Subject: Driverless reach trucks for our warehouses

Hello,

We store pallets for other firms and repair our own trucks. We want an autonomous reach truck that works the racking alone for two shifts, and that one of our people can step onto and drive. We would take 300 a year. Think of a mid-priced machine: price counts, but so do ten years of our own repairs, done with a jack, a hoist and hand tools.

Pallets are 1,219 mm deep and 1,016 mm wide. They weigh up to 2,040 kg, centred 600 mm from the fork face, at up to 5 m. Those for the top beam at 7.8 m weigh up to 1,400 kg. A pallet's back stands 150 mm inside the rack while the truck stays in the aisle. Aisles measure 3.2 m, and we want 200 mm to spare when turning. The forks should shift 40 mm to each side and lean back 3 degrees. Laden, they should rise at 0.4 m/s. The truck should travel at 1.5 m/s alone and 12 km/h when driven.

Our gates are 1.5 m wide and 4.5 m high. In low rooms the forks must reach 2.5 m before the truck grows taller. With its battery it may weigh 5 t. The driver's step may be 350 mm high. Floors are dry concrete, flat to 3 mm in a metre, at 5 to 40 °C.

We own 36 V batteries of 1,000 kg in trays 413 x 976 x 785 mm, which we change sideways on roller tables 145 mm high. We also stock fork arms to ISO 2328 class II A.

People walk in these aisles, so ISO 3691-4 applies. Laden, the truck must stop within 2 m from 1.5 m/s.

We understand that you cast, forge, mould, machine, weld, form sheet and paint, in house or through suppliers, and buy in hydraulics and electronics.

Regards,
Fleet manager

---

**A load that turns inside 3.2 m**

The aisle decides the layout. A counterbalanced truck carries the whole pallet ahead of its front axle. With the fork face 400 mm ahead of that axle and a rear radius of 1.73 m, it needs 1.73 + 0.40 + 1.22 + 0.20 = 3.55 m.

So the load comes back between two legs. They stand 1,050 mm apart, which leaves 17 mm on each side of a pallet. Turning about the middle of the load wheels, the guard's rear corner sweeps 1,726 mm and the pallet's far corner 1,125 mm. With 200 mm to spare that makes 3.05 m.

The leg tips stand 389 mm ahead of the retracted fork face. A reach of 610 mm therefore puts the pallet 221 mm past them.

**Moving the forks out, not the mast**

A mast that rolls forward along the legs would shift about 1.1 t by 610 mm. A scissors linkage moves only the fork carriage and forks, so I use that.

Reached out, the load hangs 1,210 - 215 = 995 mm ahead of the bogie pins and tips with 2,040 x 0.995 = 2,030 kg·m. Battery, undercarriage, mast and body hold back about 3,100 kg·m by my mass estimate. A tall mast bends, so the control allows 2,040 kg to 5.5 m, falling evenly to 1,500 kg at 8.63 m.

The scissors' top ends are pinned and their lower ends roll upright, so the forks stay level. The payload presses the carriage's tracks with 20 kN x 1.57 m / 0.586 m = 54 kN, or 27 kN a side. The tracks are 450 HB wear steel, milled to their gap after welding. Two 40 mm rams give 2.8 kN·m at the arms, against an estimated 2 kN·m of friction and lean.

**7.8 m of lift under a 4.5 m gate**

A mast with one moving stage would need about 3.9 m of stroke plus 1 m of lap, so it would stand 4.9 m tall. Two moving stages of 2.9 m stroke stand 4,065 mm tall. A separate free-lift ram raises the carriage 2,820 mm before any stage moves.

I nest the stages in one column instead of two uprights. Rails, front plates and covers close it into boxes, which resist twist. It stands 150 mm left of centre to open the driver's view on the right. With full sideshift the load is 200 mm off the column: 20 kN x 0.2 / 0.87 = 4.6 kN on side rollers rated at 7 kN.

The main ram, 75 mm in bore, gives 79.5 kN at 180 bar. It lifts twice the weight of stage three with its load, plus stage two, about 6.5 t or 64 kN. The free-lift ram gives 69 kN against 53 kN. Its BL844 chain bears 26 kN and breaks at 169 kN. At 0.4 m/s the main ram takes 53 l/min, and the pump gives 55.

The mast's moment on the frame is about 41 kN·m. Over the 656 mm between foot and upper tie that is a pull of 62 kN, on two M16 screws of 10.9 that hold 130 kN each. A doubler and the shelf lead it to 20 mm uprights inside the side plates, and these lead it into the legs.

**Handling the pallet**

Leaning back, the load turns about the tilt pins with 20 kN x 0.77 m = 15.4 kN·m. An 80 mm ram on a 230 mm lever gives 20.8. Sideshift drags on acetal pads with about 22 kN, and its ram pulls 38 kN. Two fork arms of 1,250 kg at 500 mm carry 1,250 kg·m, and the load asks 1,224.

**Four corners on one floor**

On a rigid frame the drive wheel could lose its grip. A sprung caster would let the mast sway. Instead, drive unit and caster share one beam that rocks on a 50 mm shaft between two stop screws, set to 3 mm. It tips at least 0.43 degrees, and your floor asks 0.34. In each leg two wheels share the load in a rocking bogie.

**Driving, steering and stopping**

Laden, the truck weighs 6.3 t. At 2% rolling resistance it needs 1.24 kN, or 4.1 kW at 12 km/h, and the motor gives 4.5 kW. Peak torque of 1,140 N·m on the 165 mm wheel radius pushes with 6.9 kN.

I estimate 260 N·m to turn the drive wheel on the spot. The gear motor gives 440 at 72 degrees a second, through a ring gear. Two 30214 taper bearings, 99 mm apart overall, carry the steered gearbox.

Brakes on drive wheel and caster could hold 10.8 kN. If grip allows only half, 1.5 m/s takes 1.3 m plus 0.45 m of reaction. Three safety scanners look along the floor through gaps in the leg roots and a slit in the skirt.

**Plate work for 300 trucks**

At 300 a year most structure is S355 plate, laser or flame cut and welded. A cast undercarriage would need patterns and a new one for each change. Welding distorts, so bearing seats are finished afterwards, and shim packs take up what remains.

Mast rails are sawn lengths of rolled 16MnCr5 channel. Most pins are turned 42CrMo4; the rocker shaft and the fork carriage's pivot and tilt pins have hardened journals. The driver's covers are vacuum-formed ABS, which needs one cheap tool each. They don't take the pull on handle and tiller, which stand on steel posts.

I buy motors, gearbox, brakes, cylinders, valves, bearings, wheels, forks, scanners and controllers.

**Lines that follow the forks**

One pair of hoses feeds reach, tilt and sideshift through selector valves on the carriages, so two DN6 hoses and two cables are enough to serve the carriage. Each has its own groove on a pulley, and two hoses and one cable go on along the scissors' arms. The free-lift ram's hose has a pulley of its own. The fixed hoses pass low behind the mast, clear of the moving stages.

**Building it and keeping it running**

The welded frame takes its bogies first, then undercarriage, pump and tank. Stage one is set on dowels, the other stages nest over it, and the built-up scissors run on from above. Battery, covers and guard follow.

In service, one screw frees a side's gates and the battery rolls out. The traction motor lifts off its spline and leaves the gearbox's oil shut in. With the battery out, the frame held by the hoist and the undercarriage propped, the rocker shaft draws forward into the bay. Hoisted level by about 0.95 m and set on four 2 t stands under its legs and battery bay, the truck then lets the undercarriage out below. The stands, about 1 m high, come with your first truck.

**Check against the brief**

- 2,040 kg to 5 m and 1,400 kg to 7.8 m: to be tested on a tilting platform; the chart allows 1,640 kg at 7.8 m.
- Pallet 150 mm inside the rack: met, 221 mm.
- Aisle of 3.2 m: met, 3.05 m.
- Sideshift of 40 mm and lean of 3 degrees: met, 50 mm and 4 degrees.
- Lifting at 0.4 m/s: not shown; standing, 4% of pump flow is in hand, and leakage in warm oil can take that. It must be measured at 40 °C, and a larger pump fitted if it falls short; the pump slows while the truck travels.
- Travel alone at 1.5 m/s: met, on 1.9 kW of the motor's 4.5; held to 0.3 m/s with the main lift raised, the forks out or the forks less than 300 mm up, where they and the pallet block the scanners' beams.
- 12 km/h driven: to be tested with the power unit leading. The limits of 0.3 m/s above bind a driver too, so the forks must be carried at least 300 mm up. The motor reaches it empty; laden, gear losses take most of the 0.4 kW in hand. The rear scanner allows it only on good grip: it sees 4.9 m past the skirt, and the laden truck takes 3.6 m plus 1.0 m of reaction, as braking then presses the braked wheels down. Half the braking would take 6.5 m, so that stop is to be tested too, and the speed cut if it runs past the scanner's range. Missed with forks leading, where the scanners hold the truck to 7.5 km/h: of their 5 m, 1.57 m lies beside the pallet and 3.4 m past it. If grip allows only half the braking, 7.5 km/h takes 2.5 m plus 0.6 m of reaction; 10 km/h, the most that the brakes allow, takes 3.5 m plus 0.8 m at best. Will 7.5 km/h do there, or shall I work out scanners that see farther and brakes for the load wheels?
- Gate of 1.5 x 4.5 m: met, 1,350 mm wide and 4,065 mm high.
- Forks at 2.5 m before growing: met, barely; at about 2.58 m the load sensor's cable on the backrest passes the mast's top.
- Mass under 5 t: 4.3 t estimated, to be weighed.
- Step of 350 mm: met, 309 mm over the entry bar's screws.
- Floor: met, as above.
- Work at 5 to 40 °C: to be tested.
- Battery: met, with 6.5 mm at each side and 9 mm under the heads of the mast tie's screws.
- Fork arms: met for fit; their strength has 2% in hand, and only with the load midway between them. With the arms 570 mm apart and the load 50 mm off centre, one bears 1,224 x 335 / 570 = 719 kg·m on a rating of 625. That is 15% too much, and ISO 2330's proof load of three times the rating doesn't excuse it. The arms must be rated for 1,440 kg at 500 mm. Do you stock such arms?
- Stopping in 2 m and ISO 3691-4: to be tested.
- A shift on one battery: to be tested; 80% of 33 kWh allows 3.3 kW on average. Two shifts then take two batteries, changed by one of your people.
- Repairs with hand tools: to be tested on the first truck, along with slings that hoist it level and clear of the guard.
- Ten years of use: not shown; the welds of mast, scissors and legs need a fatigue sum, for which I need your lifts per shift.
- Price: not costed; it needs quotes and welding hours for 300 a year.

Weak spots that stay open: the mast rollers press their rails with about 770 MPa, where first yield comes near 805. The worst roller load must be worked out before release, and the rails hardened if it reaches yield. The free-lift ram stands in the driver's view on the right and can hide someone on foot, so the scanners stop the truck when it is driven too, and their range limits its speed. A visibility test to ISO 13564-1 must show whether that is enough; if not, the ram must move. The stop screws need resetting as tyres wear. A gap that has shut takes grip from the drive wheel and its brake, so a switch beside each screw, set to trip with 0.5 mm left, then holds the truck to 0.3 m/s. It is set again with its screw.

The model below has neither scanners that see farther nor brakes for the load wheels, and its fork arms are still those of 1,250 kg. Your answers on speed and fork arms decide on these, and hold up its release.

design.py (build123d, millimetres) builds the pieces and their assembly, and ends with product, the parts list, where each made piece names the folder of its shop programs. Its other words: bodies: what moves as one, the first standing still; joins: how the copies of a body hold; joints: a tree, each at 0 in the pose drawn; flexible: thin and springy; stops: copies that meet at the end of a range; loops: pins that close a linkage; couples: gears, screws, belts and cables; rolls: how it runs on the floor; cables: drawn only; order: each copy with the way it comes from, and how far; show: about six seconds of the product at work; set: formed after fitting; along: threaded on before the wire is fixed; carries: the load of its use; yearly: how many are made in a year; spec: the ratings, loads, sizes and flows of such a product; drives: what moves each axis; tools: tool points with their payload; unit: two parts of one bought reducer or screw. Part 1 of 7:

FILE: design.py
"""Autonomous stand-up reach truck, 2040 kg: offset single-column mast, scissors reach, straddle legs.

x runs from the retracted fork face to the rear, y to the truck's right, z up from the floor.
Plates are drawn flat from the truck's datum planes, as their weldment's drawing dimensions them.
"""
import functools
import math

from build123d import *


SIDES = (-1, 1)
CLEAR = {4: 4.5, 5: 5.5, 6: 6.6, 8: 9, 10: 11, 12: 13.5, 16: 17.5}  # clearance holes for screws
GRIP, DOWEL_FIT = 0.06, 0.015  # interference on the diameter: of pressed roller bearings and bushes, and of an m6 dowel
DRESSED_R = 0.3  # on the cut edges of panels that can't be held on the mill, and are dressed by hand before painting

# Body
HALF_WIDTH, PANEL_T, DOOR_T, SKIRT_T, SKIRT_PROUD = 533, 6, 4, 12, 2
INNER = HALF_WIDTH - PANEL_T
CORNER_X, CORNER_R, CORNER_ANGLE, BOW_R = 1265, 200, 82, 2480
CLEARANCE, WALL_T, SEAM_GAP = 61, 12, 3
FRONT_WALL_X, FRONT_WALL_TOP, SEAM_X, REAR_WALL_TOP = 570, 1040, 1070, 1165
BAY_X0, BAY_X1 = FRONT_WALL_X + WALL_T, SEAM_X - WALL_T
BAY_FLOOR_TOP, SHELF_Z, SHELF_T = CLEARANCE + WALL_T, 965, 10
SHELF_TOP = SHELF_Z + SHELF_T
SKIRT_Z, SKIRT_TOP = 70, 495
SIDE_CURVE = ((393, 560), (412, 794), (459, 946), (517, 1019), (612, 1064), (762, 1111), (925, 1152), (SEAM_X, 1183))
KNEE, KNEE_R = (SIDE_CURVE[0][0], 366), 150  # where the side plate's edge flares out to the leg
GATE_X, CORNER_AT = 575, (552, 415)  # the gates' front edge, and the corner of the black root plate ahead of it
GATE_CURVE = ((GATE_X, 420), (780, 460), (SEAM_X - 2, 493))
DOOR_TOP, DOOR_EDGE_Y, RIGHT_COVER_TOP = 1260, -104, 1185
VENT_Y, VENT_Z, VENT_PITCH, VENT_L, VENT_H, VENT_FLARE = -335, 886, 57, 100, 36, 0.1
WHEEL_ARCH, CASTER_ARCH = (-155, 335, 302), (-125, 380, 215)  # from and to along the skin from the corner's start, and height
ENTRY_Y0, ENTRY_Y1, STEP_Z, STEP_T, MAT_T = -100, 344, 286, 10, 6
BAY_TOP_Z, BAY_TOP_T, CAP_Z = 1087, 25, 1165
BACKREST_OUTLINE = ((1195, 895, 25), (1450, 895, 25), (1450, 1450, 55), (1320, 1345, 200), (1195, 1150, 150))
LEDGE_W, LEDGE_T = 45, 20
STRIP_W, STRIP_T, GATE_HOOK_Z, GATE_HOOK_NECK, GATE_LIFT = 22, 8, (130, 340, 430, 495), 18, 22
GATE_SCREW_AT, GATE_TAB_H = (880, 952), 24
UPRIGHT_T, WELD_ROOM = 20, 8  # the uprights inside the side plates, and how far they stand back for their fillet welds
LEDGE_VENT, WALL_VENTS = (1320, 838), (1115, 1100)
TAB, TAB_T, TAB_Z = 40, 8, (580, 1000)
DOOR_SCREW_Y = ENTRY_Y0 - PANEL_T - TAB / 2 - 0.4
COVER_TABS = ((SEAM_X + TAB / 2, TAB_Z[0]), (SEAM_X + TAB / 2, TAB_Z[1]), (1230, CAP_Z - PANEL_T - TAB / 2))
DOOR_X, HINGE_X, HINGE_Y, HINGE_Z, HINGE_T, HINGE_PIN, DOOR_OPEN = 1078, 1086, -521, (510, 900), 10, 8, 96.5

# Battery: a 31 inch industrial tray
BATTERY_X, BATTERY_L, BATTERY_W, BATTERY_Z, BATTERY_H = (BAY_X0 + BAY_X1) / 2, 413, 976, 145, 785
BAY_ROLLER_Y, BAY_ROLLER_D, BAY_ROLLER_L, BAY_RAIL_T = (-390, -130, 130, 390), 60, 396, 8
BUFFER_Z, GUIDE_Z, GUIDE_T, GATE_SWITCH_AT = 300, 450, 25, (500, 284)

# Legs
LEG_Y, LEG_T, LEG_Z, LEG_TOP, ROOT_X0, ROOT_X1, ROOT_TOP, ROOT_T = 540, 120, 40, 135, 405, 470, 316, 25
CHEEK_T, CHEEK_Z, TOE_X, TOE_H = 15, 28, -355, 90
LOAD_WHEEL_D, LOAD_WHEEL_W, AXLE_D, AXLE_END_D, SPACER_T = 127, 92, 25, 20, 2.5
BOGIE_X, BOGIE_Z, BOGIE_HALF, BOGIE_T, BOGIE_NOSE = -215, 100.5, 70, 10, (133, 60)  # the nose is the corner that stops it, along and below the pivot
BOGIE_GAP = LOAD_WHEEL_W + 2 * SPACER_T + 0.4
BOGIES = [(BOGIE_X, s * (LEG_Y + LEG_T / 2), BOGIE_Z) for s in SIDES]
LOAD_WHEELS = [(x - s * BOGIE_HALF, y, LOAD_WHEEL_D / 2) for x, y, _ in BOGIES for s in SIDES]
BEAM_W, BEAM_H, BEAM_T, BEAM_Z = 80, 200, 10, 70
BEAM_TOP = BEAM_Z + BEAM_H
SCANNER, SCANNER_H, SCANNER_SCREWS = 100, 150, ((0, -30), (0, 30))
LEG_SCANNER, REAR_SCANNER = (350, 605), (1424, 130)
SCAN_DROP, SCAN_GAP = 125, 44  # a scanner's beam sweeps this far under its foot, through gaps this high in the frame
LEG_SCAN_Z, REAR_SCAN_Z, SLIT_Y = ROOT_TOP - WALL_T - SCAN_DROP, STEP_Z - STEP_T - SCAN_DROP, (-280, 360)

# Undercarriage
ROCKER_Y, ROCKER_Z, ROCKER_X, ROCKER_T, HANGER_X = 10, 170, (1090, 1345), 25, 1385
THRUST_WASHER_T, ROCKER_SHIM_T = 2, 3  # at each end of the rocker's tube; the shim packs are chosen to suit the weldment
SWITCH_Y, SWITCH_GAP, SWITCH_TOP = 36, 4, 14  # a switch stands this far beside each stop screw, this far over the rocker, and ends this high over its lug
STOP_GAP, WEAR_ROOM, STOP_Y = 3, 10, (-280, 400)  # the stop screws are set to their gap again as the tyres wear, and the frame leaves room for that
DRIVE_PLATE_Z, DRIVE_PLATE_T = 455, 25
DRIVE_PLATE_TOP = DRIVE_PLATE_Z + DRIVE_PLATE_T
CASTER_X, CASTER_Y, CASTER_D, CASTER_TRAIL, CASTER_GAP, CASTER_FORK_Z, CASTER_SEAT_Z, CROWN_T = 1280, 395, 180, 55, 98, 188, 208, 15
CASTER_BRAKE, CASTER_BRAKE_PCD, BRAKE_LEAD = (76, 136, 22), 108, (130, 62, 97)  # a ring's bore, outside and depth; its lead's angle, and the radii at which it leaves the ring and clears the tyre
STEM_WAY_D, STEM_WAYS, CAP_BOSS, SLIP_RING, SLIP_RING_LEG = 7, ((0, -13), (0, 13)), 38, (54, 78, 40, 30), (-64, 0)  # the slip ring's rotor and stator: diameters and heights
CAP_BOSS_R, ROTOR_SCREW_Z = CAP_BOSS / 2 - 0.025, sum(SLIP_RING[2:]) / 2

# Drive unit
STEER_X, STEER_Y, STEER_POSE, TYRE_D, TYRE_W, WHEEL_PCD, WHEEL_BOLTS = 1270, -350, 22, 330, 140, 110, 8
GEARBOX_TOP, GEAR_OFFSET, HELICAL_RATIO, BEVEL_RATIO = 410, 95, 4, 5
MODULE, BACKLASH, RING_TEETH, PINION_TEETH, RING_T, RING_PCD, STUD_PCD, STUD_FLANGE = 3, 0.2, 88, 21, 30, 216, 140, 180
STUD_SINK, MOTOR_SPIGOT, STEER_PILOT = 5, 23, 80  # pilots that centre gearbox, traction motor and steering motor
PINION_Y, PINION_Z = STEER_Y + MODULE * (RING_TEETH + PINION_TEETH) / 2, GEARBOX_TOP + 5
STEER_SEAT_Z, STEER_SPAN, HOUSING_D, HOUSING_Z, HOUSING_TOP, HOUSING_PCD = 452, 99, 170, 443, 572, 148
MOTOR_Z, MOTOR_D, MOTOR_L, MOTOR_EARS, STEER_EARS = HOUSING_TOP + 15, 200, 300, 81, 46
STEER_BEARING, CASTER_BEARING = (70, 125, 26.25, 24, 21), (40, 80, 19.75, 18, 16)  # 30214 and 30208: bore, outside, width, cone, cup

# Pump and tank
PUMP_X, PUMP_Y, PUMP_BRACKET_X, MOUNT_H = 425, 394, 208, 20
PUMP_Z = BEAM_TOP + WALL_T + MOUNT_H
TANK_X, TANK_Y, TANK_L, TANK_W, TANK_Z, TANK_H, TANK_T = 375, 397, 340, 210, 630, 520, 4
TANK_FLOOR_T, BAFFLE_H, SUCTION, SUCTION_BORE, DRAIN = 8, 150, (250, PUMP_Y), 32, (250, 460)
TANK_BACK_Y, TANK_SCREW_Z = (TANK_Y - 85, TANK_Y + 85), (680, 920)
TANK_SCREWS = [(y, z) for y in TANK_BACK_Y for z in TANK_SCREW_Z]
MANIFOLD, MANIFOLD_SCREWS = (-440, 860), ((-50, -70), (50, 70))
HEIGHT_ENCODER = (-395, 480)

# Mast. Stage one is innermost
MAST_Y, MAST_Z, RAIL_W, RAIL_H, RAIL_T, MAST_PLATE_T = -150, 70, 150, 40, 15, 10
STAGE_X, STAGE_WEB, STAGE_TOP = (415, 401, 360), (58, 101, 144), (3980, 3985, 4065)
STAGE_ROLLER_Z, ROLLER_D, ROLLER_W, ROLLER_BORE, STUD_SHOULDER, PILOT = (150, 1020), 119.4, 23, 55, 4, 22
THRUST_T, THRUST_PROUD, POCKET_D, POCKET_FLOOR, SIDE_ROLLER = 4, 0.7, 40, 5, (22, 28)  # each roller's stud holds a side roller or, on the scissors, a plug
COVER_Z, COVER_X, COVER_HALF, INNER_COVER_X, INNER_PLATE_TOP, BACK_PLATE_X, STAGE_GAP = 1120, 581, 181, 520, 3750, 460, 8
TAIL_L, TAIL_FLANGE, FLAT_TAIL_W = 670, 35, 20  # tails carry the covers' seams down past the upper rollers, to where the rails bend little
ARCH_H, LEFT_RUN_OUT, RIGHT_RUN_OUT = 770, (80, 300), (100, 400)  # half axes of the ellipses that lead into them, on stages two and three
MAIN_STROKE, FREE_STROKE, FORK_Z, FORK_LOWEST = 2900, 1410, 300, 10
RAM_X, RAM_Z, RAM_L, RAM_PIN_Z, SHEAVE_Z, CHAIN_R, CHAIN_Y = 400, 125, 3485, 3695, 3870, 90, 31.5
MAIN_CHAIN, FREE_CHAIN = (18, 31), (24, 39)  # ISO 4347 leaf chains BL644 and BL844: plate height and width
ANCHOR_Z, ANCHOR_T, SEAT_T, FOOT_Z = (3280, 325), 40, 25, BEAM_TOP + 25
TAKE_UP, ANCHOR_STUD = 50, {12: 120, 16: 140}  # each chain anchor stands this far off its bar; the length of its stud, by thread
TIE_Z, TIE_T, TIE_SCREW_Y, DOUBLER_T = 951, 35, 20, 25
TIE_SCREWS = [(MAST_Y + s * TIE_SCREW_Y, TIE_Z) for s in SIDES]
FOOT_SCREWS, FOOT_DOWELS, DOWEL_D = [(x, MAST_Y + dy) for x in (510, 541) for dy in (-75, 75)], [(525, MAST_Y + s * 40) for s in SIDES], 12
CROSSHEAD_SCREWS = [(STAGE_X[1] + dx, MAST_Y + s * (STAGE_WEB[1] + RAIL_T / 2)) for dx in (-45, 45) for s in SIDES]
HEAD_SCREW_X = (RAM_X - 28, RAM_X + 28)
LOOP_Y, LOOP_Z, LOOP_R = MAST_Y + 29, (3630, 3840), (73, 106)  # the pulleys on stage two: the tread for the lift hose, and the pitch radius of the lines to the carriage
LINE_D, GROOVE_PLAY, GROOVE_RIB, GROOVE_FLANGE = (12, 12, 6, 4), 0.4, 2, 2.5  # two DN6 hoses, the mast cable and the reach switch's cable
FREE_X, FREE_Y, FREE_Z, FREE_L, FREE_CHAIN_R, FREE_HOSE_R, FREE_PAD_Z = 509, 175, 400, 1590, 62, 85, (1200, 1900)
FREE_POSE = (FORK_Z - FORK_LOWEST) / 2
FREE_HEAD_Z = FREE_Z + FREE_L + 30 + FREE_POSE
FREE_SHEAVE_Z, FREE_HOSE_Z = FREE_HEAD_Z + 120, FREE_HEAD_Z + 295
SHEAVE_PIN, SHEAVE_BORE, SHEAVE_GRIP, SHEAVE_W, MAIN_SPACER, FREE_SPACER = 35, 62, 0.04, 36, 2, 7  # SL04 5007 C3 bearings in P7 seats
SHIM_T, SHIM_PLAY = 1.5, 0.15  # shim packs are chosen at assembly to suit plate and weldment
HEAD_GAP, ROD_SLOT = SHEAVE_W + 2 * (FREE_SPACER + SHIM_T), 22
HOSE_GUARD_Z, RAM_GUIDE_Z, DEAD_END_Z = 3060, 3480, 1750
CARRIAGE_STOP_Z = STAGE_TOP[2] - 20  # a screw's head in each outer rail keeps the top roller in when the mast sinks with the forks on a rack

# Carriage, scissors and fork carriage; widths are measured from the mast's centre line
SIDE_T, CARRIAGE_Y, CARRIAGE_X, CARRIAGE_ROLLER_Z, CARRIAGE_TIE_Z = 20, 187, 255, (440, 940, 1430), (560, 960, 1380)
ARM_L, ARM_T, ARM_END_R, ARM_HALF, INNER_ARM_Y, OUTER_ARM_Y, PIVOT_D = 960, 25, 55, 85, 235, 264, 50
PIVOT_Z, REAR_LINE, FRONT_LINE, REACH, FRAME_TOP = 1430, STAGE_X[2], 210, 610, 1500
ARM_ANGLE = math.degrees(math.asin((REAR_LINE - FRONT_LINE) / ARM_L))
REACH_ANGLE = math.degrees(math.asin((REAR_LINE - FRONT_LINE + REACH) / ARM_L)) - ARM_ANGLE
LOWER_Z = PIVOT_Z - ARM_L * math.cos(math.radians(ARM_ANGLE))
CROSS_X, CROSS_Z = (REAR_LINE + FRONT_LINE) / 2, (PIVOT_Z + LOWER_Z) / 2
TRACK_Z, TRACK_L, TRACK_W, TRACK_T, TRACK_GAP, TRACK_STOCK = 450, 425, 20, 25, 120, 2
REACH_BUFFER_Z, REACH_BUFFER_H, REACH_SWITCH_AT = 620, 20, (15, 1005)
REACH_BASE, REACH_LUG, REACH_Y = (465, 1400), (300, 60), 235.5
CAP_PCD, FLANGE_PCD, FLANGE_T, STUD_PILOT, TILT_SEAT, CENTRE_SEAT, CENTRE_HEAD = 30, 96, 10, 30, 40, 62, 90
EYE_PIN_D, EYE_D, EYE_W, BOSS_L = 30, 48, 22.6, 17
GROOVES = {30: 28.6, 35: 33}  # of DIN 471 circlips, by shaft
FORK_FRAME_Y, FORK_FRAME_X, FORK_FRAME_Z, FORK_TIE_Z, FORK_NECK = 317, 130, 385, (915, 1380), 135
BOTTOM_TIE_T, BOTTOM_TIE_TOP, BOTTOM_TIE_FLANK, BOTTOM_TIE_R = 35, FORK_FRAME_Z + 25, 90, 150
CARRIAGE_VALVE, FORK_VALVE, FREE_ANCHOR_Z, LUG_T = (500, 865), (-260, 975), 755, 35
TILT_X, TILT_Z, TILT_DOWN, TILT_UP, TILT_RAM_Y, TILT_RAM_Z, TILT_EYE_X, TRUNNION_X, TRUNNION_Y = 170, 700, 3, 4, -60, 470, 128, 192, 69
TILT_PLATE_X, TILT_PLATE_T, TILT_PLATE_Z, PAD_Y, PAD_L, PAD_T = 64, 40, (417, 731), 290, 100, 9
TONGUE_T, TONGUE_H, SEAT_DEPTH, SEAT_CUTTER = 35.8, 22, 3, 10  # the milled seats of the slide pads
TILT_LUG_Y = FORK_FRAME_Y + SIDE_T + 2 * SHIM_T
SHIFT, SHIFT_HALF, SHIFT_RAM_X, SHIFT_RAM_Z, SHIFT_EYE_Y, SHIFT_FOOT_Y = 50, 400, 98, 610, -175, -400
SHIFT_WINDOW, SHIFT_BASE, SHIFT_STUD_PCD = 40, 30, 54
BAR_X, BAR_T, BAR_Z, BAR_H, LIP = 40.5, 16, FORK_Z + 76, 407, 13  # ISO 2328 class II A fork carriage
FORK_L, FORK_W, FORK_T, FORK_Y, FORK_SHANK, FORK_TIP, FORK_TIP_ANGLE = 1000, 100, 40, 285, 550, 22, 30
LOWER_HOOK_W, FORK_EXIT_Y = 70, 90  # a fork comes off through a notch here, clear of the camera
HOOP_W, HOOP_T, HOOP_TOP, HOOP_BAR_Z, HOOP_SCREW_Z, SLAT_PITCH = 40, 10, 1555, 880, (470, 690), 140
HOOP_HALF, HOOP_Z, HOOP_R, HOOP_EDGE_R = SHIFT_HALF + HOOP_T, BAR_Z + 40, 90, 1  # hoop, bar and slats are flat bar with rolled edges
SLAT_W, SLAT_L = 30, HOOP_TOP - HOOP_BAR_Z - 2 * HOOP_T
FORK_MODULE, CAMERA_Z, LOAD_SENSOR_Z, SENSOR_SCREW_Z = (240, 470), 470, 1645, (1400, 1445)

# Overhead guard and sensor housing
GUARD_TOP, GUARD_INSET, GUARD_SHIFT, GUARD_H, GUARD_DEEP, GUARD_T, GUARD_X, ROOF_X = 2400, 23, 33, 75, 135, 12, 674, 930
GUARD_BAR_X, POST, POST_T, POST_AT, FRONT_POST, FRONT_POST_T, FRONT_POST_Y, FOOT_T = (800, 865), 65, 6, (1330, -440), (60, 120), 8, -140, 25
FRONT_POST_X = GUARD_X - GUARD_T - FRONT_POST[0] / 2
POST_SCREWS = [(POST_AT[0] + dx, POST_AT[1] + dy) for dx in (-52, 52) for dy in (-22, 22)]
FRONT_POST_SCREWS = [(FRONT_POST_X + dx, FRONT_POST_Y + dy) for dy in (-85, 85) for dx in (-17, 17)]
REAR_POST_Z, FRONT_POST_Z, POST_CLIP_X, POST_CLIP_Z = BAY_TOP_Z + FOOT_T, SHELF_TOP + 2 * FOOT_T, 1340, (1412, 2200, 2252)
SHIELD_OUTLINE, SHIELD_PITCH, SHIELD_BAR, SHIELD_RIM = ((-490, 1080, 15), (-200, 1080), (-200, 1585, 30), (-460, 1472, 70)), 40, 6, 14
SHIELD_SCREWS = [(FRONT_POST_Y - 35, z) for z in (1140, 1480)]
SCREEN_HALF, SCREEN_Z, SCREEN_T, SCREEN_ARM_Z = 430, (1090, 2375), 8, 1115  # the clear screen between the driver and the mast
SCREEN_SCREWS = ([(y, 2350) for y in (-390, -20, 390)], [(y, SCREEN_ARM_Z) for y in (-20, 390)])
HOUSING_X, HOUSING_HALF, HOUSING_CORNER_X, HOUSING_REAR, HOUSING_H, HOUSING_T = 1077, 470, 1325, 1435, 260, 3
SEAM_POST_W, SEAM_POST_T, SEAM_SCREWS = 160, 12, (65, 85)
STATUS_LAMP_X, LINE_LAMPS, SPOT_LAMP = 1146, ((1040, -440), (1250, 300)), (1455, -112)
MIRROR_AT, TERMINAL_AT = (150, 2300), (190, 1865)
ROOF_UNITS = {"computer": (1240, -170), "radio": (1200, 150)}

# Covers of the driver's place: formed pods as centre, flange size, height at the centre and slope
POD_T, POD_FLANGE, POD_DRAFT, POD_ROOT_R = 3, 20, 4, 5
DECK = ((865, 0, SHELF_TOP), (382, 1040), 158, (0.18, 0))
CONSOLE = ((1258, -248, BAY_TOP_Z), (364, 288), 95, (0, -0.36))
CORNER_POD = ((1167, -458, BAY_TOP_Z), (154, 124), 87, (0.3, 0))
STOP_ON_DECK, HANDLE_ON_DECK, BEACON_ON_DECK, ARMREST_ON_DECK = (-120, -420), (50, -40), (-90, 90), (20, 410)
TILLER_ON_CONSOLE, DISPLAY_ON_CONSOLE = (70, 0), (-85, 0)
KEY_ON_DECK, RESET_ON_DECK, RIGHT_STOP_ON_DECK = (100, -200), (100, -260), (STOP_ON_DECK[0], 300)
DEVICES_ON_DECK = (STOP_ON_DECK, BEACON_ON_DECK, KEY_ON_DECK, RESET_ON_DECK, RIGHT_STOP_ON_DECK)
CONTROL_POST, CONTROL_PLATE, CONTROL_PLATE_T, CONTROL_SINK, CONTROL_LIFT, CONTROL_SPIGOT, CONTROL_BOSS = 60, 96, 10, 6, 2, 84, 22  # handle and tiller stand on steel posts, through the pods
CONTROL_SCREWS, POST_WAY_Z = [(sx * 32, sy * 16) for sx in SIDES for sy in SIDES], 28
PEDALS, ENTRY_BAR_X, ENTRY_SCREW_Y, ENTRY_T = ((1160, 20), (1310, 20)), 1428, (-30, 280), 8

# Electrics on the rear wall (y, z), on the right wall (x, z) and on the shelf (x, y)
INVERTERS, INVERTER_SCREWS = ((-195, 825), (440, 735)), [(dy, dz) for dy in (-75, 75) for dz in (-105, 105)]  # traction, pump
WALL_UNITS = {"steering": (-440, 720), "horn": (-474, 1010)}
POWER_UNITS = {"fuse": (1260, 1004), "drive fuse": (1225, 868), "contactor": (1370, 920)}
SHELF_UNITS = {"vehicle": (820, -330), "safety": (800, -80), "converter": (880, 110), "socket": (628, 460)}
UNIT_SIZES = {"steering": (120, 110, 50), "contactor": (90, 110, 70), "fuse": (44, 110, 70), "drive fuse": (36, 110, 44), "horn": (60, 60, 45), "vehicle": (150, 180, 45), "converter": (110, 160, 55), "socket": (76, 80, 48),
              "computer": (170, 240, 90), "safety": (110, 120, 55), "radio": (110, 90, 45), "module": (100, 130, 26), "camera": (70, 50, 30), "terminal": (100, 90, 30), "encoder": (60, 80, 60), "pedal": (110, 124, 22), "load": (100, 96, 52),
              "gate switch": (36, 60, 22), "reach switch": (40, 40, 48)}
SAFETY_SOCKETS = (-38, 0, 38)
EAR_T, SOCKET_H = 4, 10
BOARD_AT, BOARD_SIZE, BOARD_T, BOARD_LIFT = (-300, 1000), (160, 100), 1.6, 15
BOARD_HOLES = [(sx * (BOARD_SIZE[0] / 2 - 6), sy * (BOARD_SIZE[1] / 2 - 6)) for sx in SIDES for sy in SIDES]
BOARD_PLUGS = {"supply": (-55, 38), "vehicle": (-32, 38), "safety": (-4, 38), "roof": (24, 38), "console": (52, 38), "horn": (-58, -38), "contactor": (-40, -38), "brake": (-22, -38), "fan": (-4, -38),
               "second channel": (21, -38), "drives": (50, -38)}
SUPPLY_PEG_D, SUPPLY_PEG = 1.8, (-4.1, 4.2)  # the polarising peg of the supply's Mega-Fit header, from the header's middle
FAN_AT, FAN, FAN_T, FAN_HOLES = (1385, 900), 120, 38, ((-52.5, -52.5), (52.5, 52.5))

# Cable ways
WAY_D, REAR_WALL_WAYS, FRONT_WALL_WAYS = 44, ((-130, 1020), (-185, 1020), (-420, 1020)), ((-300, 1005),)
POWER_WAY_D, POWER_WAYS, PUMP_WAY = 60, ((382, 1012), (448, 1012)), (440, 1021)
BAY_VENT_X, BAY_VENTS = (592, 670), ((-425, -350), (0, 200), (250, 325))  # openings in the shelf, from and to along y; the first leaves the mast's pull a wide way to the left upright, and the last takes the battery's plug
ARCH_D, ARCH_Z, ARCH_DEPTH, DECK_ARCHES = 92, 30, 40, ((-1, -300), (-1, 250), (-1, 440), (1, -157), (1, -412), (1, 382), (1, 440))
PEDAL_WAY, ROOF_WAYS, ROOF_WAY_D = (SEAM_X + 13, STEP_Z + 14, 12), ((POST_AT[0] - 10, POST_AT[1] + 10), (1110, -30)), 28
BEAM_WAY = (-72, 2375)


# Sketches and features that many pieces share

LOW = (Align.CENTER, Align.CENTER, Align.MIN)
CUT = Mode.SUBTRACT


def contour(*corners):
    """A face through corners (u, v), or (u, v, radius) where they are rounded."""
    points = [corner[:2] for corner in corners]
    turn = sum(a[0] * b[1] - a[1] * b[0] for a, b in zip(points, points[1:] + points[:1]))
    with BuildSketch() as sketch:
        Polygon(*(points if turn > 0 else points[::-1]), align=None)
        for corner in corners:
            if len(corner) > 2:
                fillet(sketch.vertices().sort_by_distance((*corner[:2], 0))[0], corner[2])
    return sketch.sketch


def oblong(u0, u1, v0, v1, radius=None):
    return contour(*((u, v, radius) if radius else (u, v) for u, v in ((u0, v0), (u1, v0), (u1, v1), (u0, v1))))


def offset_path(path, by):
    """An open path of left turns, moved to its left; its bend radii shrink as much."""
    points = [Vector(*corner[:2]) for corner in path]
    lefts = [Vector(0, 0, 1).cross(b - a).normalized() for a, b in zip(points, points[1:])]
    moved = [p + (m + n) * (by / (1 + m.dot(n))) for p, m, n in zip(points, lefts[:1] + lefts, lefts + lefts[-1:])]
    return [(p.X, p.Y, *(radius - by for radius in corner[2:])) for p, corner in zip(moved, path)]


def strip(path, t):
    """The section of a bent sheet whose outside follows the path."""
    return contour(*path, *offset_path(path, t)[::-1])


def block(x0, x1, y0, y1, z0, z1, mode=Mode.ADD):
    with Locations(((x0 + x1) / 2, (y0 + y1) / 2, (z0 + z1) / 2)):
        Box(abs(x1 - x0), abs(y1 - y0), abs(z1 - z0), mode=mode)


def rod(d, start, end, mode=Mode.ADD):
    way = Vector(end) - Vector(start)
    with Locations(Plane(start, z_dir=way)):
        Cylinder(d / 2, way.length, align=LOW, mode=mode)


def holes(d, *places):
    with Locations(*places):
        Hole(d / 2)


def dress_edges(part):
    """Rounds the sharp outer edges of a cut panel, save those of its screw holes."""
    sides = {}
    for face in part.faces():
        for edge in face.edges():
            sides.setdefault(edge, []).append(face.normal_at(edge @ 0.5))
    fillet([edge for edge, (a, *others) in sides.items() for b in others if not edge.is_closed and a.cross(b).dot(edge % 0.5) > 0.5], DRESSED_R)


def revolved(*profile):
    """Adds a body of revolution about Z from its (radius, z) corners."""
    revolve(Plane.XZ * contour(*profile), axis=Axis.Z)


def circle_of(diameter, count, start=0):
    return [(diameter / 2 * math.cos(math.radians(start + 360 * k / count)), diameter / 2 * math.sin(math.radians(start + 360 * k / count))) for k in range(count)]


def square_of(half):
    return [(sx * half, sy * half) for sx in SIDES for sy in SIDES]


def around(centre, offsets):
    return [(centre[0] + du, centre[1] + dv) for du, dv in offsets]


def flipped(spots):
    return [(u, -v) for u, v in spots]


def ears_of(unit):
    """The two fixing holes of a boxed unit."""
    return [(0, s * (UNIT_SIZES[unit][1] / 2 + 9)) for s in SIDES]


def flat(width, length, t, v0=0):
    """A plain blank, centred across and starting at v0."""
    with BuildPart() as blank:
        extrude(oblong(-width / 2, width / 2, v0, v0 + length), t)
    return blank.part


def ring(bore, outside, length):
    with BuildPart() as body:
        Cylinder(outside / 2, length, align=LOW)
        Hole(bore / 2)
    return body.part


def box_section(width, height, wall, length):
    with BuildPart() as tube:
        with BuildSketch():
            RectangleRounded(width, height, 2 * wall)
            RectangleRounded(width - 2 * wall, height - 2 * wall, wall, mode=CUT)
        extrude(amount=length)
    return tube.part


def channel(width, height, wall):
    half = width / 2
    return contour((-half, 0), (half, 0), (half, height), (half - wall, height), (half - wall, wall), (wall - half, wall), (wall - half, height), (-half, height))


def skin(inset=0, front=SEAM_X, shift=0):
    """The body's outline in plan, from the left side round the rear to the right side."""
    corner = shift + CORNER_X + CORNER_R * math.tan(math.radians(CORNER_ANGLE / 2))
    apex = corner + HALF_WIDTH / math.tan(math.radians(CORNER_ANGLE))
    return offset_path([(front, -HALF_WIDTH), (corner, -HALF_WIDTH, CORNER_R), (apex, 0, BOW_R), (corner, HALF_WIDTH, CORNER_R), (front, HALF_WIDTH)], inset)


BOW_X = skin()[2][0] - BOW_R / math.sin(math.radians(CORNER_ANGLE))  # the centre of the rear's curve


def on_bow(y, z, inset=0):
    """The plane that touches the rear's curve at y and z, facing out."""
    angle = math.asin(y / (BOW_R - inset))
    return Plane((BOW_X + (BOW_R - inset) * math.cos(angle), y, z), x_dir=(-math.sin(angle), math.cos(angle), 0), z_dir=(math.cos(angle), math.sin(angle), 0))


def bow_wedge(y0, y1, z):
    """The part of the plan between two radii of the rear's curve."""
    return Plane.XY.offset(z) * contour(*((BOW_X + radius, y * radius / BOW_R) for y, radius in ((y0, BOW_R - 150), (y0, BOW_R + 80), (y1, BOW_R + 80), (y1, BOW_R - 150))))


def arch(start, end, height, side):
    """Sections, square to the skirt, of a wheel arch that runs round a rear corner."""
    sections = []
    for k in range(15):
        sweep = math.radians(12 + 156 * k / 14)
        run = (start + end) / 2 - (end - start) / 2 * math.cos(sweep)
        turn = min(max(run / CORNER_R, 0), math.radians(CORNER_ANGLE))
        out, onward = Vector(math.sin(turn), side * math.cos(turn)), Vector(math.cos(turn), -side * math.sin(turn))
        foot = Vector(CORNER_X, side * (HALF_WIDTH - CORNER_R)) + out * CORNER_R + onward * (run - turn * CORNER_R)
        if run > turn * CORNER_R:
            bow = on_bow(side * BOW_R * math.cos(turn + (run - turn * CORNER_R) / BOW_R), 0)
            foot, out = bow.origin, bow.z_dir
        sections.append(Plane(foot, x_dir=out, z_dir=out.cross(Vector(0, 0, 1))) * oblong(-18, 8, 0, SKIRT_Z - 30 + (height - SKIRT_Z + 30) * math.sin(sweep)))
    return sections


def gear_outline(teeth):
    """Involute teeth of 20 degrees, the first on +X."""
    pitch, pressure = MODULE * teeth / 2, math.radians(20)
    base, root, tip = pitch * math.cos(pressure), pitch - 1.25 * MODULE, pitch + MODULE
    involute = lambda angle: math.tan(angle) - angle
    half = lambda r: (math.pi * MODULE / 2 - BACKLASH) / (2 * pitch) + involute(pressure) - involute(math.acos(min(base / r, 1)))
    spot = lambda k, r, side: (r * math.cos(math.tau * k / teeth + side * half(r)), r * math.sin(math.tau * k / teeth + side * half(r)))
    start = max(base, root)
    edges = []
    for k in range(teeth):
        for side in SIDES:
            edges.append(Edge.make_three_point_arc(*(spot(k, r, side) for r in (start, start + 0.4 * (tip - start), tip))))
            if start > root:
                edges.append(Edge.make_line(spot(k, root, side), spot(k, start, side)))
        edges += [Edge.make_line(spot(k, tip, -1), spot(k, tip, 1)), Edge.make_line(spot(k, root, 1), spot(k + 1, root, -1))]
    face = Face(Wire(edges))
    return face if face.normal_at().Z > 0 else -face


# Places. Plates lie in the side view (x, z), the end view (y, z) or the plan (x, y).

X, Y, Z = Vector(1, 0, 0), Vector(0, 1, 0), Vector(0, 0, 1)


def side_view(y0, y1):
    return Location(Plane.XZ.offset(-max(y0, y1)))


def end_view(x, y=0, z=0):
    return Location(Plane.YZ.offset(x)) * Pos(y, z)


def facing(way, *point):
    """A piece's +Z along way, with its X along the truck or, failing that, across it."""
    return Location(Plane(point, x_dir=Y if abs(way.X) > 0.9 else X, z_dir=way))


def off_mast(side, distance):
    return MAST_Y + side * distance


def beside_mast(side, distance, t):
    return side_view(off_mast(side, distance), off_mast(side, distance + t))


def pod_top(pod):
    """The sloping top of a formed pod, in the pod's own coordinates."""
    normal = Vector(-pod[3][0], -pod[3][1], 1).normalized()
    return Plane((0, 0, pod[2]), x_dir=X - normal * normal.X, z_dir=normal)


def on_pod(pod, place):
    return Pos(*pod[0]) * Location(pod_top(pod)) * Pos(*place)


def pod_screws(pod):
    return [(sx * (pod[1][0] / 2 - 9), sy * (pod[1][1] / 2 - 9)) for sx in SIDES for sy in SIDES if sx == sy or pod[1][0] > 200]


DRIVE_UNIT = Pos(STEER_X, STEER_Y) * Rot(0, 0, STEER_POSE)
WHEEL_AXIS = DRIVE_UNIT * facing(Y, 0, 0, TYRE_D / 2)
RING_PHASE = (90 - STEER_POSE) * RING_TEETH / 360 % 1
PINION = Pos(STEER_X, PINION_Y) * Rot(0, 0, -90 - (0.5 - RING_PHASE) * 360 / PINION_TEETH)
CASTER_WHEEL = (CASTER_X + CASTER_TRAIL, CASTER_Y, CASTER_D / 2)
WHEELS = [*LOAD_WHEELS, CASTER_WHEEL]
OUTER_ARM = Pos(REAR_LINE, PIVOT_Z) * Rot(0, 0, -90 - ARM_ANGLE)
INNER_ARM = Pos(FRONT_LINE, PIVOT_Z) * Rot(0, 0, -90 + ARM_ANGLE)
REACH_EYE = tuple((OUTER_ARM * Pos(*REACH_LUG)).position)[:2]
REACH_CLOSED = math.dist(REACH_BASE, REACH_EYE)
REACH_STROKE = math.dist(REACH_BASE, tuple((OUTER_ARM * Rot(0, 0, -REACH_ANGLE) * Pos(*REACH_LUG)).position)[:2]) - REACH_CLOSED
TILT_RAM_ENDS = [((Pos(TILT_X, TILT_Z) * Rot(0, 0, -angle) * Pos(TILT_EYE_X - TILT_X, TILT_RAM_Z - TILT_Z)).position - Vector(TRUNNION_X, TILT_RAM_Z)).length - TRUNNION_X + TILT_EYE_X for angle in (-TILT_DOWN, TILT_UP)]
REACH_WAY = Vector(REACH_EYE[0] - REACH_BASE[0], 0, REACH_EYE[1] - REACH_BASE[1]).normalized()


# The welded frame

def make_front_wall():
    with BuildPart() as wall:
        extrude(oblong(-INNER, INNER, CLEARANCE, FRONT_WALL_TOP), WALL_T)
        with Locations(PUMP_WAY):
            Cylinder(POWER_WAY_D / 2 + 14, WALL_T, align=LOW)
        holes(POWER_WAY_D, PUMP_WAY)
        holes(CLEAR[16], *TIE_SCREWS)
        holes(CLEAR[8], *TANK_SCREWS)
        holes(10, *around(MANIFOLD, MANIFOLD_SCREWS))
        holes(6, *around(HEIGHT_ENCODER, ears_of("encoder")), *(p for s in SIDES for p in around((s * GATE_SWITCH_AT[0], GATE_SWITCH_AT[1]), ears_of("gate switch"))))
        holes(WAY_D, *FRONT_WALL_WAYS)
    return wall.part


def make_tie_doubler():  # leads the mast's pull into the shelf
    with BuildPart() as bar:
        extrude(oblong(MAST_Y - 120, MAST_Y + 120, TIE_Z - 28, SHELF_Z), DOUBLER_T)
        holes(CLEAR[16], *TIE_SCREWS)
    return bar.part


def make_battery_guide():  # its ends lead the battery in
    end, lead = BATTERY_W / 2 + 7, BATTERY_W / 2 - 48
    with BuildPart() as guide:
        extrude(contour((0, -end), (GUIDE_T - 10, -end), (GUIDE_T, -lead), (GUIDE_T, lead), (GUIDE_T - 10, end), (0, end)), GUIDE_T)
    return guide.part


ROCKER_SCREWS = circle_of(76, 2)


def make_rear_wall():
    with BuildPart() as wall:
        extrude(oblong(-INNER, INNER, CLEARANCE, REAR_WALL_TOP), WALL_T)
        holes(PIVOT_D, (ROCKER_Y, ROCKER_Z))
        holes(10, *around((ROCKER_Y, ROCKER_Z), ROCKER_SCREWS))
        holes(6, *(p for at in INVERTERS for p in around(at, INVERTER_SCREWS)), *(p for unit, at in WALL_UNITS.items() for p in around(at, ears_of(unit))))
        holes(4, *around(BOARD_AT, BOARD_HOLES))
        holes(WAY_D, *REAR_WALL_WAYS)
        holes(POWER_WAY_D, *POWER_WAYS)
    return wall.part


def make_bay_floor():
    with BuildPart() as floor:
        extrude(oblong(BAY_X0, BAY_X1, -INNER, INNER), WALL_T)
        with BuildSketch():
            with Locations((BATTERY_X, 0)), GridLocations(0, 260, 1, 3):
                SlotOverall(300, 50)  # let air in and acid out
        extrude(amount=WALL_T, mode=CUT)
        holes(CLEAR[8], *((BATTERY_X, s * BAY_ROLLER_Y[-1]) for s in SIDES))  # hold it down while its edges are broken
    return floor.part


def make_shelf():
    with BuildPart() as shelf:
        extrude(oblong(BAY_X0, BAY_X1, -INNER, INNER), SHELF_T)
        holes(6, *(p for unit, at in SHELF_UNITS.items() for p in around(at, ears_of(unit))))
        holes(5, *around(DECK[0], pod_screws(DECK)))
        for y0, y1 in BAY_VENTS:
            extrude(oblong(*BAY_VENT_X, y0, y1, 10), SHELF_T, mode=CUT)  # let the battery's gas out
    return shelf.part


def make_post_pad():
    with BuildPart() as pad:
        extrude(oblong(BAY_X0, FRONT_POST_X + 36, FRONT_POST_Y - 110, FRONT_POST_Y + 110), FOOT_T)
        holes(16, *FRONT_POST_SCREWS)
    return pad.part


def make_roller_rail():
    axle_z = BATTERY_Z - BAY_ROLLER_D / 2
    with BuildPart() as rail:
        extrude(oblong(-500, 500, BAY_FLOOR_TOP, axle_z + 18), BAY_RAIL_T)
        for y in BAY_ROLLER_Y:
            extrude(contour((y - 8.6, axle_z + 20), (y - 8.6, axle_z - 8.5, 8), (y + 8.6, axle_z - 8.5, 8), (y + 8.6, axle_z + 20)), BAY_RAIL_T, mode=CUT)
        extrude(oblong(ROCKER_Y - 60, ROCKER_Y + 60, ROCKER_Z - 58, ROCKER_Z + 20, 10), BAY_RAIL_T, mode=CUT)  # lets the rocker shaft by
    return rail.part


NOTCH_W = 12


def make_gate_strip():  # the gates' hooks hang in its notches
    with BuildPart() as bar:
        extrude(oblong(0, STRIP_W, BAY_FLOOR_TOP, SHELF_Z), STRIP_T / 2, both=True)
        for z in GATE_HOOK_Z:
            extrude(oblong(STRIP_W - NOTCH_W, STRIP_W, z, z + GATE_HOOK_NECK + GATE_LIFT + 4), STRIP_T, both=True, mode=CUT)
    return bar.part


def make_side_plate(dressed=True):
    gate, (corner, top) = GATE_X - SEAM_GAP, CORNER_AT
    with BuildPart() as plate:
        with BuildSketch() as outline:
            with BuildLine():
                Spline(*SIDE_CURVE, tangents=((0, 1), (1, 0.2)))
                Polyline(SIDE_CURVE[-1], (SEAM_X, SHELF_Z), (gate, SHELF_Z), (gate, top), (corner, top), (corner, ROOT_TOP),
                         (365, ROOT_TOP), KNEE, SIDE_CURVE[0])
            make_face()
            fillet(outline.vertices().sort_by_distance((*KNEE, 0))[0], KNEE_R)
            with Locations((925, 1040)):
                SlotOverall(68, 22, rotation=90, mode=CUT)  # the hand slot
        extrude(amount=PANEL_T, dir=Z)
        if dressed:
            dress_edges(plate.part)
    return plate.part


def make_frame_upright():  # carries the mast's moment from the shelf down into the leg's root
    (low, middle, high), (corner, top) = ((x + WELD_ROOM, z) for x, z in SIDE_CURVE[:3]), CORNER_AT
    with BuildPart() as upright:
        extrude(contour((FRONT_WALL_X, top), (FRONT_WALL_X, SHELF_TOP), (high[0] + 30, SHELF_TOP, 30), (middle[0] + 2, middle[1], 600), (*low, 600), (low[0], KNEE[1], KNEE_R), (378, ROOT_TOP + 6), (378, ROOT_TOP),
                        (corner, ROOT_TOP), (corner, top)), UPRIGHT_T)
    return upright.part


SLIT_Z = REAR_SCAN_Z - SCAN_GAP / 2


def make_skirt(dressed=True):
    with BuildPart() as skirt:
        extrude(Plane.XY.offset(SKIRT_Z) * strip(skin(-SKIRT_PROUD), SKIRT_T), SKIRT_TOP - SKIRT_Z)
        extrude(bow_wedge(ENTRY_Y0, ENTRY_Y1, STEP_Z), SKIRT_TOP, mode=CUT)
        extrude(bow_wedge(REAR_SCANNER[1] - 100, REAR_SCANNER[1] + 80, SLIT_Z), 72, mode=CUT)  # the scanner's window
        extrude(bow_wedge(*SLIT_Y, SLIT_Z), SCAN_GAP, mode=CUT)  # lets its beam out to both corners
        loft(arch(*WHEEL_ARCH, -1), mode=CUT)
        loft(arch(*CASTER_ARCH, 1), mode=CUT)
        if dressed:
            dress_edges(skirt.part)
    return skirt.part


SKIRT_INSET = SKIRT_T - SKIRT_PROUD


def make_step_plate():
    with BuildPart() as plate:
        extrude(contour(*skin(SKIRT_INSET)), STEP_T)
        extrude(oblong(0, 2000, ENTRY_Y0 - PANEL_T, ENTRY_Y1 + PANEL_T), STEP_T, mode=Mode.INTERSECT)
        holes(8, *((ENTRY_BAR_X, y) for y in ENTRY_SCREW_Y))
        holes(6, *(p for at in PEDALS for p in around(at, ears_of("pedal"))))
        holes(CLEAR[6], *around(REAR_SCANNER, SCANNER_SCREWS))
    return plate.part


def make_left_wall():
    with BuildPart() as wall:
        low, high = (on_bow(ENTRY_Y0 - PANEL_T, 0, inset).origin.X for inset in (SKIRT_INSET, DOOR_T + 1))
        extrude(contour((SEAM_X, STEP_Z), (low, STEP_Z), (low, SKIRT_TOP + 1), (high, SKIRT_TOP + 1), (high, BAY_TOP_Z - BAY_TOP_T), (SEAM_X, BAY_TOP_Z - BAY_TOP_T)), PANEL_T)
        holes(4, *around(FAN_AT, FAN_HOLES))
        with BuildSketch():
            with Locations(FAN_AT), GridLocations(0, 16, 1, 6):
                SlotOverall(84, 8)  # the fan's inlet
        extrude(amount=PANEL_T, mode=CUT)
        holes(PEDAL_WAY[2], PEDAL_WAY[:2])
    return wall.part


def make_right_wall():
    rear = on_bow(ENTRY_Y1 + PANEL_T, 0, SKIRT_INSET).origin.X
    with BuildPart() as wall:
        extrude(contour((SEAM_X, STEP_Z), (rear, STEP_Z), (rear, BACKREST_OUTLINE[2][1] + 5, 55), BACKREST_OUTLINE[3], (BACKREST_OUTLINE[4][0], CAP_Z), (SEAM_X, CAP_Z)), PANEL_T)
        holes(6, *(p for unit, at in POWER_UNITS.items() for p in around(at, [(v, u) if "fuse" in unit else (u, v) for u, v in ears_of(unit)])))
        with BuildSketch():
            with Locations(LEDGE_VENT):
                SlotOverall(120, 11)
            with Locations(WALL_VENTS), GridLocations(0, 16, 1, 6):
                SlotOverall(60, 8)  # let the pump inverter's heat out
        extrude(amount=PANEL_T, mode=CUT)
    return wall.part


def make_ledge():
    with BuildPart() as ledge:
        front, rear = BACKREST_OUTLINE[0][0] - 25, BACKREST_OUTLINE[1][0]
        extrude(contour((front, ENTRY_Y1), (front, ENTRY_Y1 - LEDGE_W, 25), (rear, ENTRY_Y1 - LEDGE_W, 25), (rear, ENTRY_Y1)), LEDGE_T)
    return ledge.part


def make_bay_top():  # carries the guard's rear post
    with BuildPart() as plate:
        extrude(contour(*skin(DOOR_T + 3)), BAY_TOP_T)
        extrude(oblong(0, 2000, -600, ENTRY_Y0), BAY_TOP_T, mode=Mode.INTERSECT)
        extrude(oblong(0, HINGE_X + 4, -600, HINGE_Y + 18, 4), BAY_TOP_T, mode=CUT)  # lets the door's edge swing in
        holes(16, *POST_SCREWS)
        for pod in (CONSOLE, CORNER_POD):
            for x, y in around(pod[0], pod_screws(pod)):
                rod(5, (x, y, BAY_TOP_T), (x, y, BAY_TOP_T - 14), CUT)
        holes(WAY_D, POST_AT, CONSOLE[0][:2])
    return plate.part


def make_right_cap():  # a shut roof over the power terminals
    with BuildPart() as plate:
        extrude(contour(*skin(DOOR_T + 1)), PANEL_T)
        extrude(oblong(0, 2000, ENTRY_Y1 + PANEL_T, 600), PANEL_T, mode=Mode.INTERSECT)
    return plate.part


def make_hanger():
    top = STEP_Z - STEP_T
    with BuildPart() as plate:
        extrude(contour((ROCKER_Y - 92, top), (ROCKER_Y - 55, SKIRT_Z, 15), (ROCKER_Y + 55, SKIRT_Z, 15), (ROCKER_Y + 55, top)), SIDE_T)
        holes(PIVOT_D, (ROCKER_Y, ROCKER_Z))
    return plate.part


def make_bumper_stay():  # holds the skirt under the scanner's slit
    with BuildPart() as stay:
        extrude(oblong(HANGER_X + SIDE_T, on_bow(ROCKER_Y + WALL_T, 0, SKIRT_INSET).origin.X, SKIRT_Z, SLIT_Z), WALL_T)
    return stay.part


STOP_X, STOP_LIFT = ROCKER_X[0] + ROCKER_T / 2, STOP_GAP + 7


def make_stop_lug():
    with BuildPart() as lug:
        extrude(contour((SEAM_X - STOP_X, -30), (20, -20, 10), (20, SWITCH_Y + 14, 10), (SEAM_X - STOP_X, SWITCH_Y + 20)), LUG_T)
        holes(12, (0, SWITCH_Y))  # takes the switch that tells when the gap has shut
        Hole(8)
    return lug.part


def make_tab():
    with BuildPart() as tab:
        Box(TAB, TAB, TAB_T, align=LOW)
        Hole(4)
    return tab.part


def make_gate_tab():  # short, so that the battery rolls in under it
    with BuildPart() as tab:
        extrude(oblong(GATE_SCREW_AT[0] - TAB / 2, GATE_SCREW_AT[0] + TAB / 2, SHELF_Z - GATE_TAB_H, SHELF_Z), TAB_T)
        holes(6, GATE_SCREW_AT)
    return tab.part


def make_hinge_lug():  # hooked, so that the door's edge swings in behind it
    wall = SEAM_X - HINGE_X
    with BuildPart() as lug:
        extrude(contour((wall, 18), (-7, 18, 3), (-7, -7, 6.5), (7, -7, 6), (16, 20, 10), (16, 40, 10), (wall, 40)), HINGE_T)
        Hole(HINGE_PIN / 2)
    return lug.part


def make_door_lug():
    door = DOOR_T - HALF_WIDTH - HINGE_Y
    with BuildPart() as lug:
        extrude(contour((-7.5, door), (45, door), (6, 8, 6), (-7.5, 8, 6)), HINGE_T)
        Hole(HINGE_PIN / 2 + 0.15)
    return lug.part


def make_cross_beam():
    return box_section(BEAM_W, BEAM_H, BEAM_T, 2 * (LEG_Y - ROOT_T))


def make_root_plate():
    with BuildPart() as plate:
        extrude(contour((300, CLEARANCE), (FRONT_WALL_X, CLEARANCE), (FRONT_WALL_X, CORNER_AT[1]), CORNER_AT, (CORNER_AT[0], ROOT_TOP), (330, ROOT_TOP), (330, 200), (300, LEG_TOP)), ROOT_T)
        holes(26, (LEG_SCANNER[0] + 20, 250))  # takes the scanner's cable in its conduit
    return plate.part


def make_leg():
    front, stub = 2 * BOGIE_X - TOE_X, LEG_SCAN_Z - SCAN_GAP / 2
    with BuildPart() as leg:
        extrude(contour((front, LEG_Z), (ROOT_X1, LEG_Z, 15), (ROOT_X1, stub), (ROOT_X0, stub), (ROOT_X0, LEG_TOP, 12), (front, LEG_TOP)), LEG_T)
    return leg.part

def make_root_block():  # the scanner looks back along the flank, between this and the leg
    with BuildPart() as upright:
        extrude(oblong(ROOT_X0, ROOT_X1, LEG_SCAN_Z + SCAN_GAP / 2, ROOT_TOP - WALL_T), LEG_T)
    return upright.part


def make_wheel_cheek():
    with BuildPart() as cheek:
        extrude(contour((TOE_X, CHEEK_Z + 10), (TOE_X + 30, CHEEK_Z), (30, CHEEK_Z), (80, LEG_Z + 10), (80, LEG_TOP - 10), (60, LEG_TOP), (TOE_X, LEG_TOP)), CHEEK_T)
        holes(AXLE_D, (BOGIE_X, BOGIE_Z))
        rod(6, (BOGIE_X, LEG_TOP, CHEEK_T / 2), (BOGIE_X, BOGIE_Z, CHEEK_T / 2), CUT)
    return cheek.part


BOGIE_BUSH_D = 28


def make_bogie_plate():
    nose, low = BOGIE_NOSE
    with BuildPart() as plate:
        extrude(contour((-nose, -low), (nose, -low), (nose, -25, 10), (30, 30, 40), (-30, 30, 40), (-nose, -25, 10)), BOGIE_T)
        Hole(BOGIE_BUSH_D / 2)
        holes(AXLE_END_D, *((s * BOGIE_HALF, LOAD_WHEEL_D / 2 - BOGIE_Z) for s in SIDES))
    return plate.part


def make_bogie_axle():  # its shoulders space the plates
    half, r, end = BOGIE_GAP / 2, AXLE_D / 2 - 0.01, (AXLE_END_D + GRIP) / 2
    top = [(r, half - 0.5), (r - 0.5, half), (end, half), (end, half + BOGIE_T - 1), (end - 1, half + BOGIE_T), (0, half + BOGIE_T)]
    with BuildPart() as axle:
        revolved(*((radius, -z) for radius, z in top[::-1]), *top)
    return axle.part


def plain_pin(half):
    r = AXLE_D / 2 - 0.01
    with BuildPart() as pin:
        revolved((0, -half), (r - 1, -half), (r, 1 - half), (r, half - 1), (r - 1, half), (0, half))
    return pin.part


def make_bogie_pin():
    return plain_pin(LEG_T / 2 + CHEEK_T)


def make_toe():
    half = LEG_T / 2 + CHEEK_T
    with BuildPart() as toe:
        extrude(contour((0, -half), (0, half), (-8, half), (-34, half - 36, 10), (-34, 36 - half, 10), (-8, -half)), TOE_H)
    return toe.part


def make_scanner_hood():
    with BuildPart() as hood:
        extrude(contour((-58, -65), (ROOT_X1 - LEG_SCANNER[0], -65), (ROOT_X1 - LEG_SCANNER[0], 65), (-58, 65)), WALL_T)
        holes(CLEAR[6], *SCANNER_SCREWS)
    return hood.part


def make_mast_seat():
    with BuildPart() as seat:
        extrude(oblong(FRONT_WALL_X - BEAM_W + 2, FRONT_WALL_X, MAST_Y - 110, MAST_Y + 110), FOOT_Z - BEAM_TOP)
        holes(16, *FOOT_SCREWS)
        holes(DOWEL_D, *FOOT_DOWELS)
    return seat.part


PUMP_COVER_SCREW_Y = (PUMP_Y - 50, PUMP_Y + 50)


def make_pump_bracket():
    with BuildPart() as bracket:
        extrude(contour((PUMP_BRACKET_X, PUMP_Y - 103, 12), (FRONT_WALL_X, PUMP_Y - 103), (FRONT_WALL_X, PUMP_Y + 103), (PUMP_BRACKET_X, PUMP_Y + 103, 12)), WALL_T)
        holes(150, (PUMP_X, PUMP_Y))
        extrude(oblong(SUCTION[0] - 26, SUCTION[0] + 50, PUMP_Y - 26, PUMP_Y + 26, 20), WALL_T, mode=CUT)  # lets the suction hose down
        holes(8, *around((PUMP_X, PUMP_Y), square_of(MOTOR_EARS)))
        for y in PUMP_COVER_SCREW_Y:
            rod(6, (PUMP_BRACKET_X, y, WALL_T / 2), (PUMP_BRACKET_X + 18, y, WALL_T / 2), CUT)
    return bracket.part


# Covers

def gate_curve(lift):
    return [(x, z + lift) for x, z in GATE_CURVE]


def make_lower_gate(dressed=True):  # it hangs in four hooks, shut in by the upper gate, and lifts out once that is off
    with BuildPart() as gate:
        with BuildSketch():
            with BuildLine():
                ThreePointArc(*GATE_CURVE)
                Polyline(GATE_CURVE[-1], (GATE_CURVE[-1][0], SKIRT_Z), (GATE_X, SKIRT_Z), GATE_CURVE[0])
            make_face()
        extrude(amount=PANEL_T + SKIRT_PROUD, dir=Z)
        holes(8, (BATTERY_X, BUFFER_Z))
        if dressed:
            dress_edges(gate.part)
    return gate.part


def make_upper_gate(dressed=True):  # it stands in two hooks and leans out when its screw is undone
    curve, top = gate_curve(SEAM_GAP), SHELF_Z - SEAM_GAP
    with BuildPart() as gate:
        with BuildSketch():
            with BuildLine():
                ThreePointArc(*curve)
                Polyline(curve[-1], (curve[-1][0], top), (GATE_X, top), curve[0])
            make_face()
        extrude(amount=PANEL_T, dir=Z)
        holes(CLEAR[6], GATE_SCREW_AT)
        if dressed:
            dress_edges(gate.part)
    return gate.part


def make_gate_hook():
    throat, back = STRIP_T + 1, STRIP_T + 13
    with BuildPart() as hook:
        extrude(contour((0, 0), (throat, 0), (throat, 8 - GATE_LIFT), (throat + 4, -GATE_LIFT), (back, -GATE_LIFT), (back, GATE_HOOK_NECK, 6), (0, GATE_HOOK_NECK)), TAB_T / 2, both=True)
    return hook.part


def skin_panel(top):
    return extrude(Plane.XY.offset(SKIRT_TOP + 2) * strip(skin(front=SEAM_X + SEAM_GAP), DOOR_T), top - SKIRT_TOP - 2)
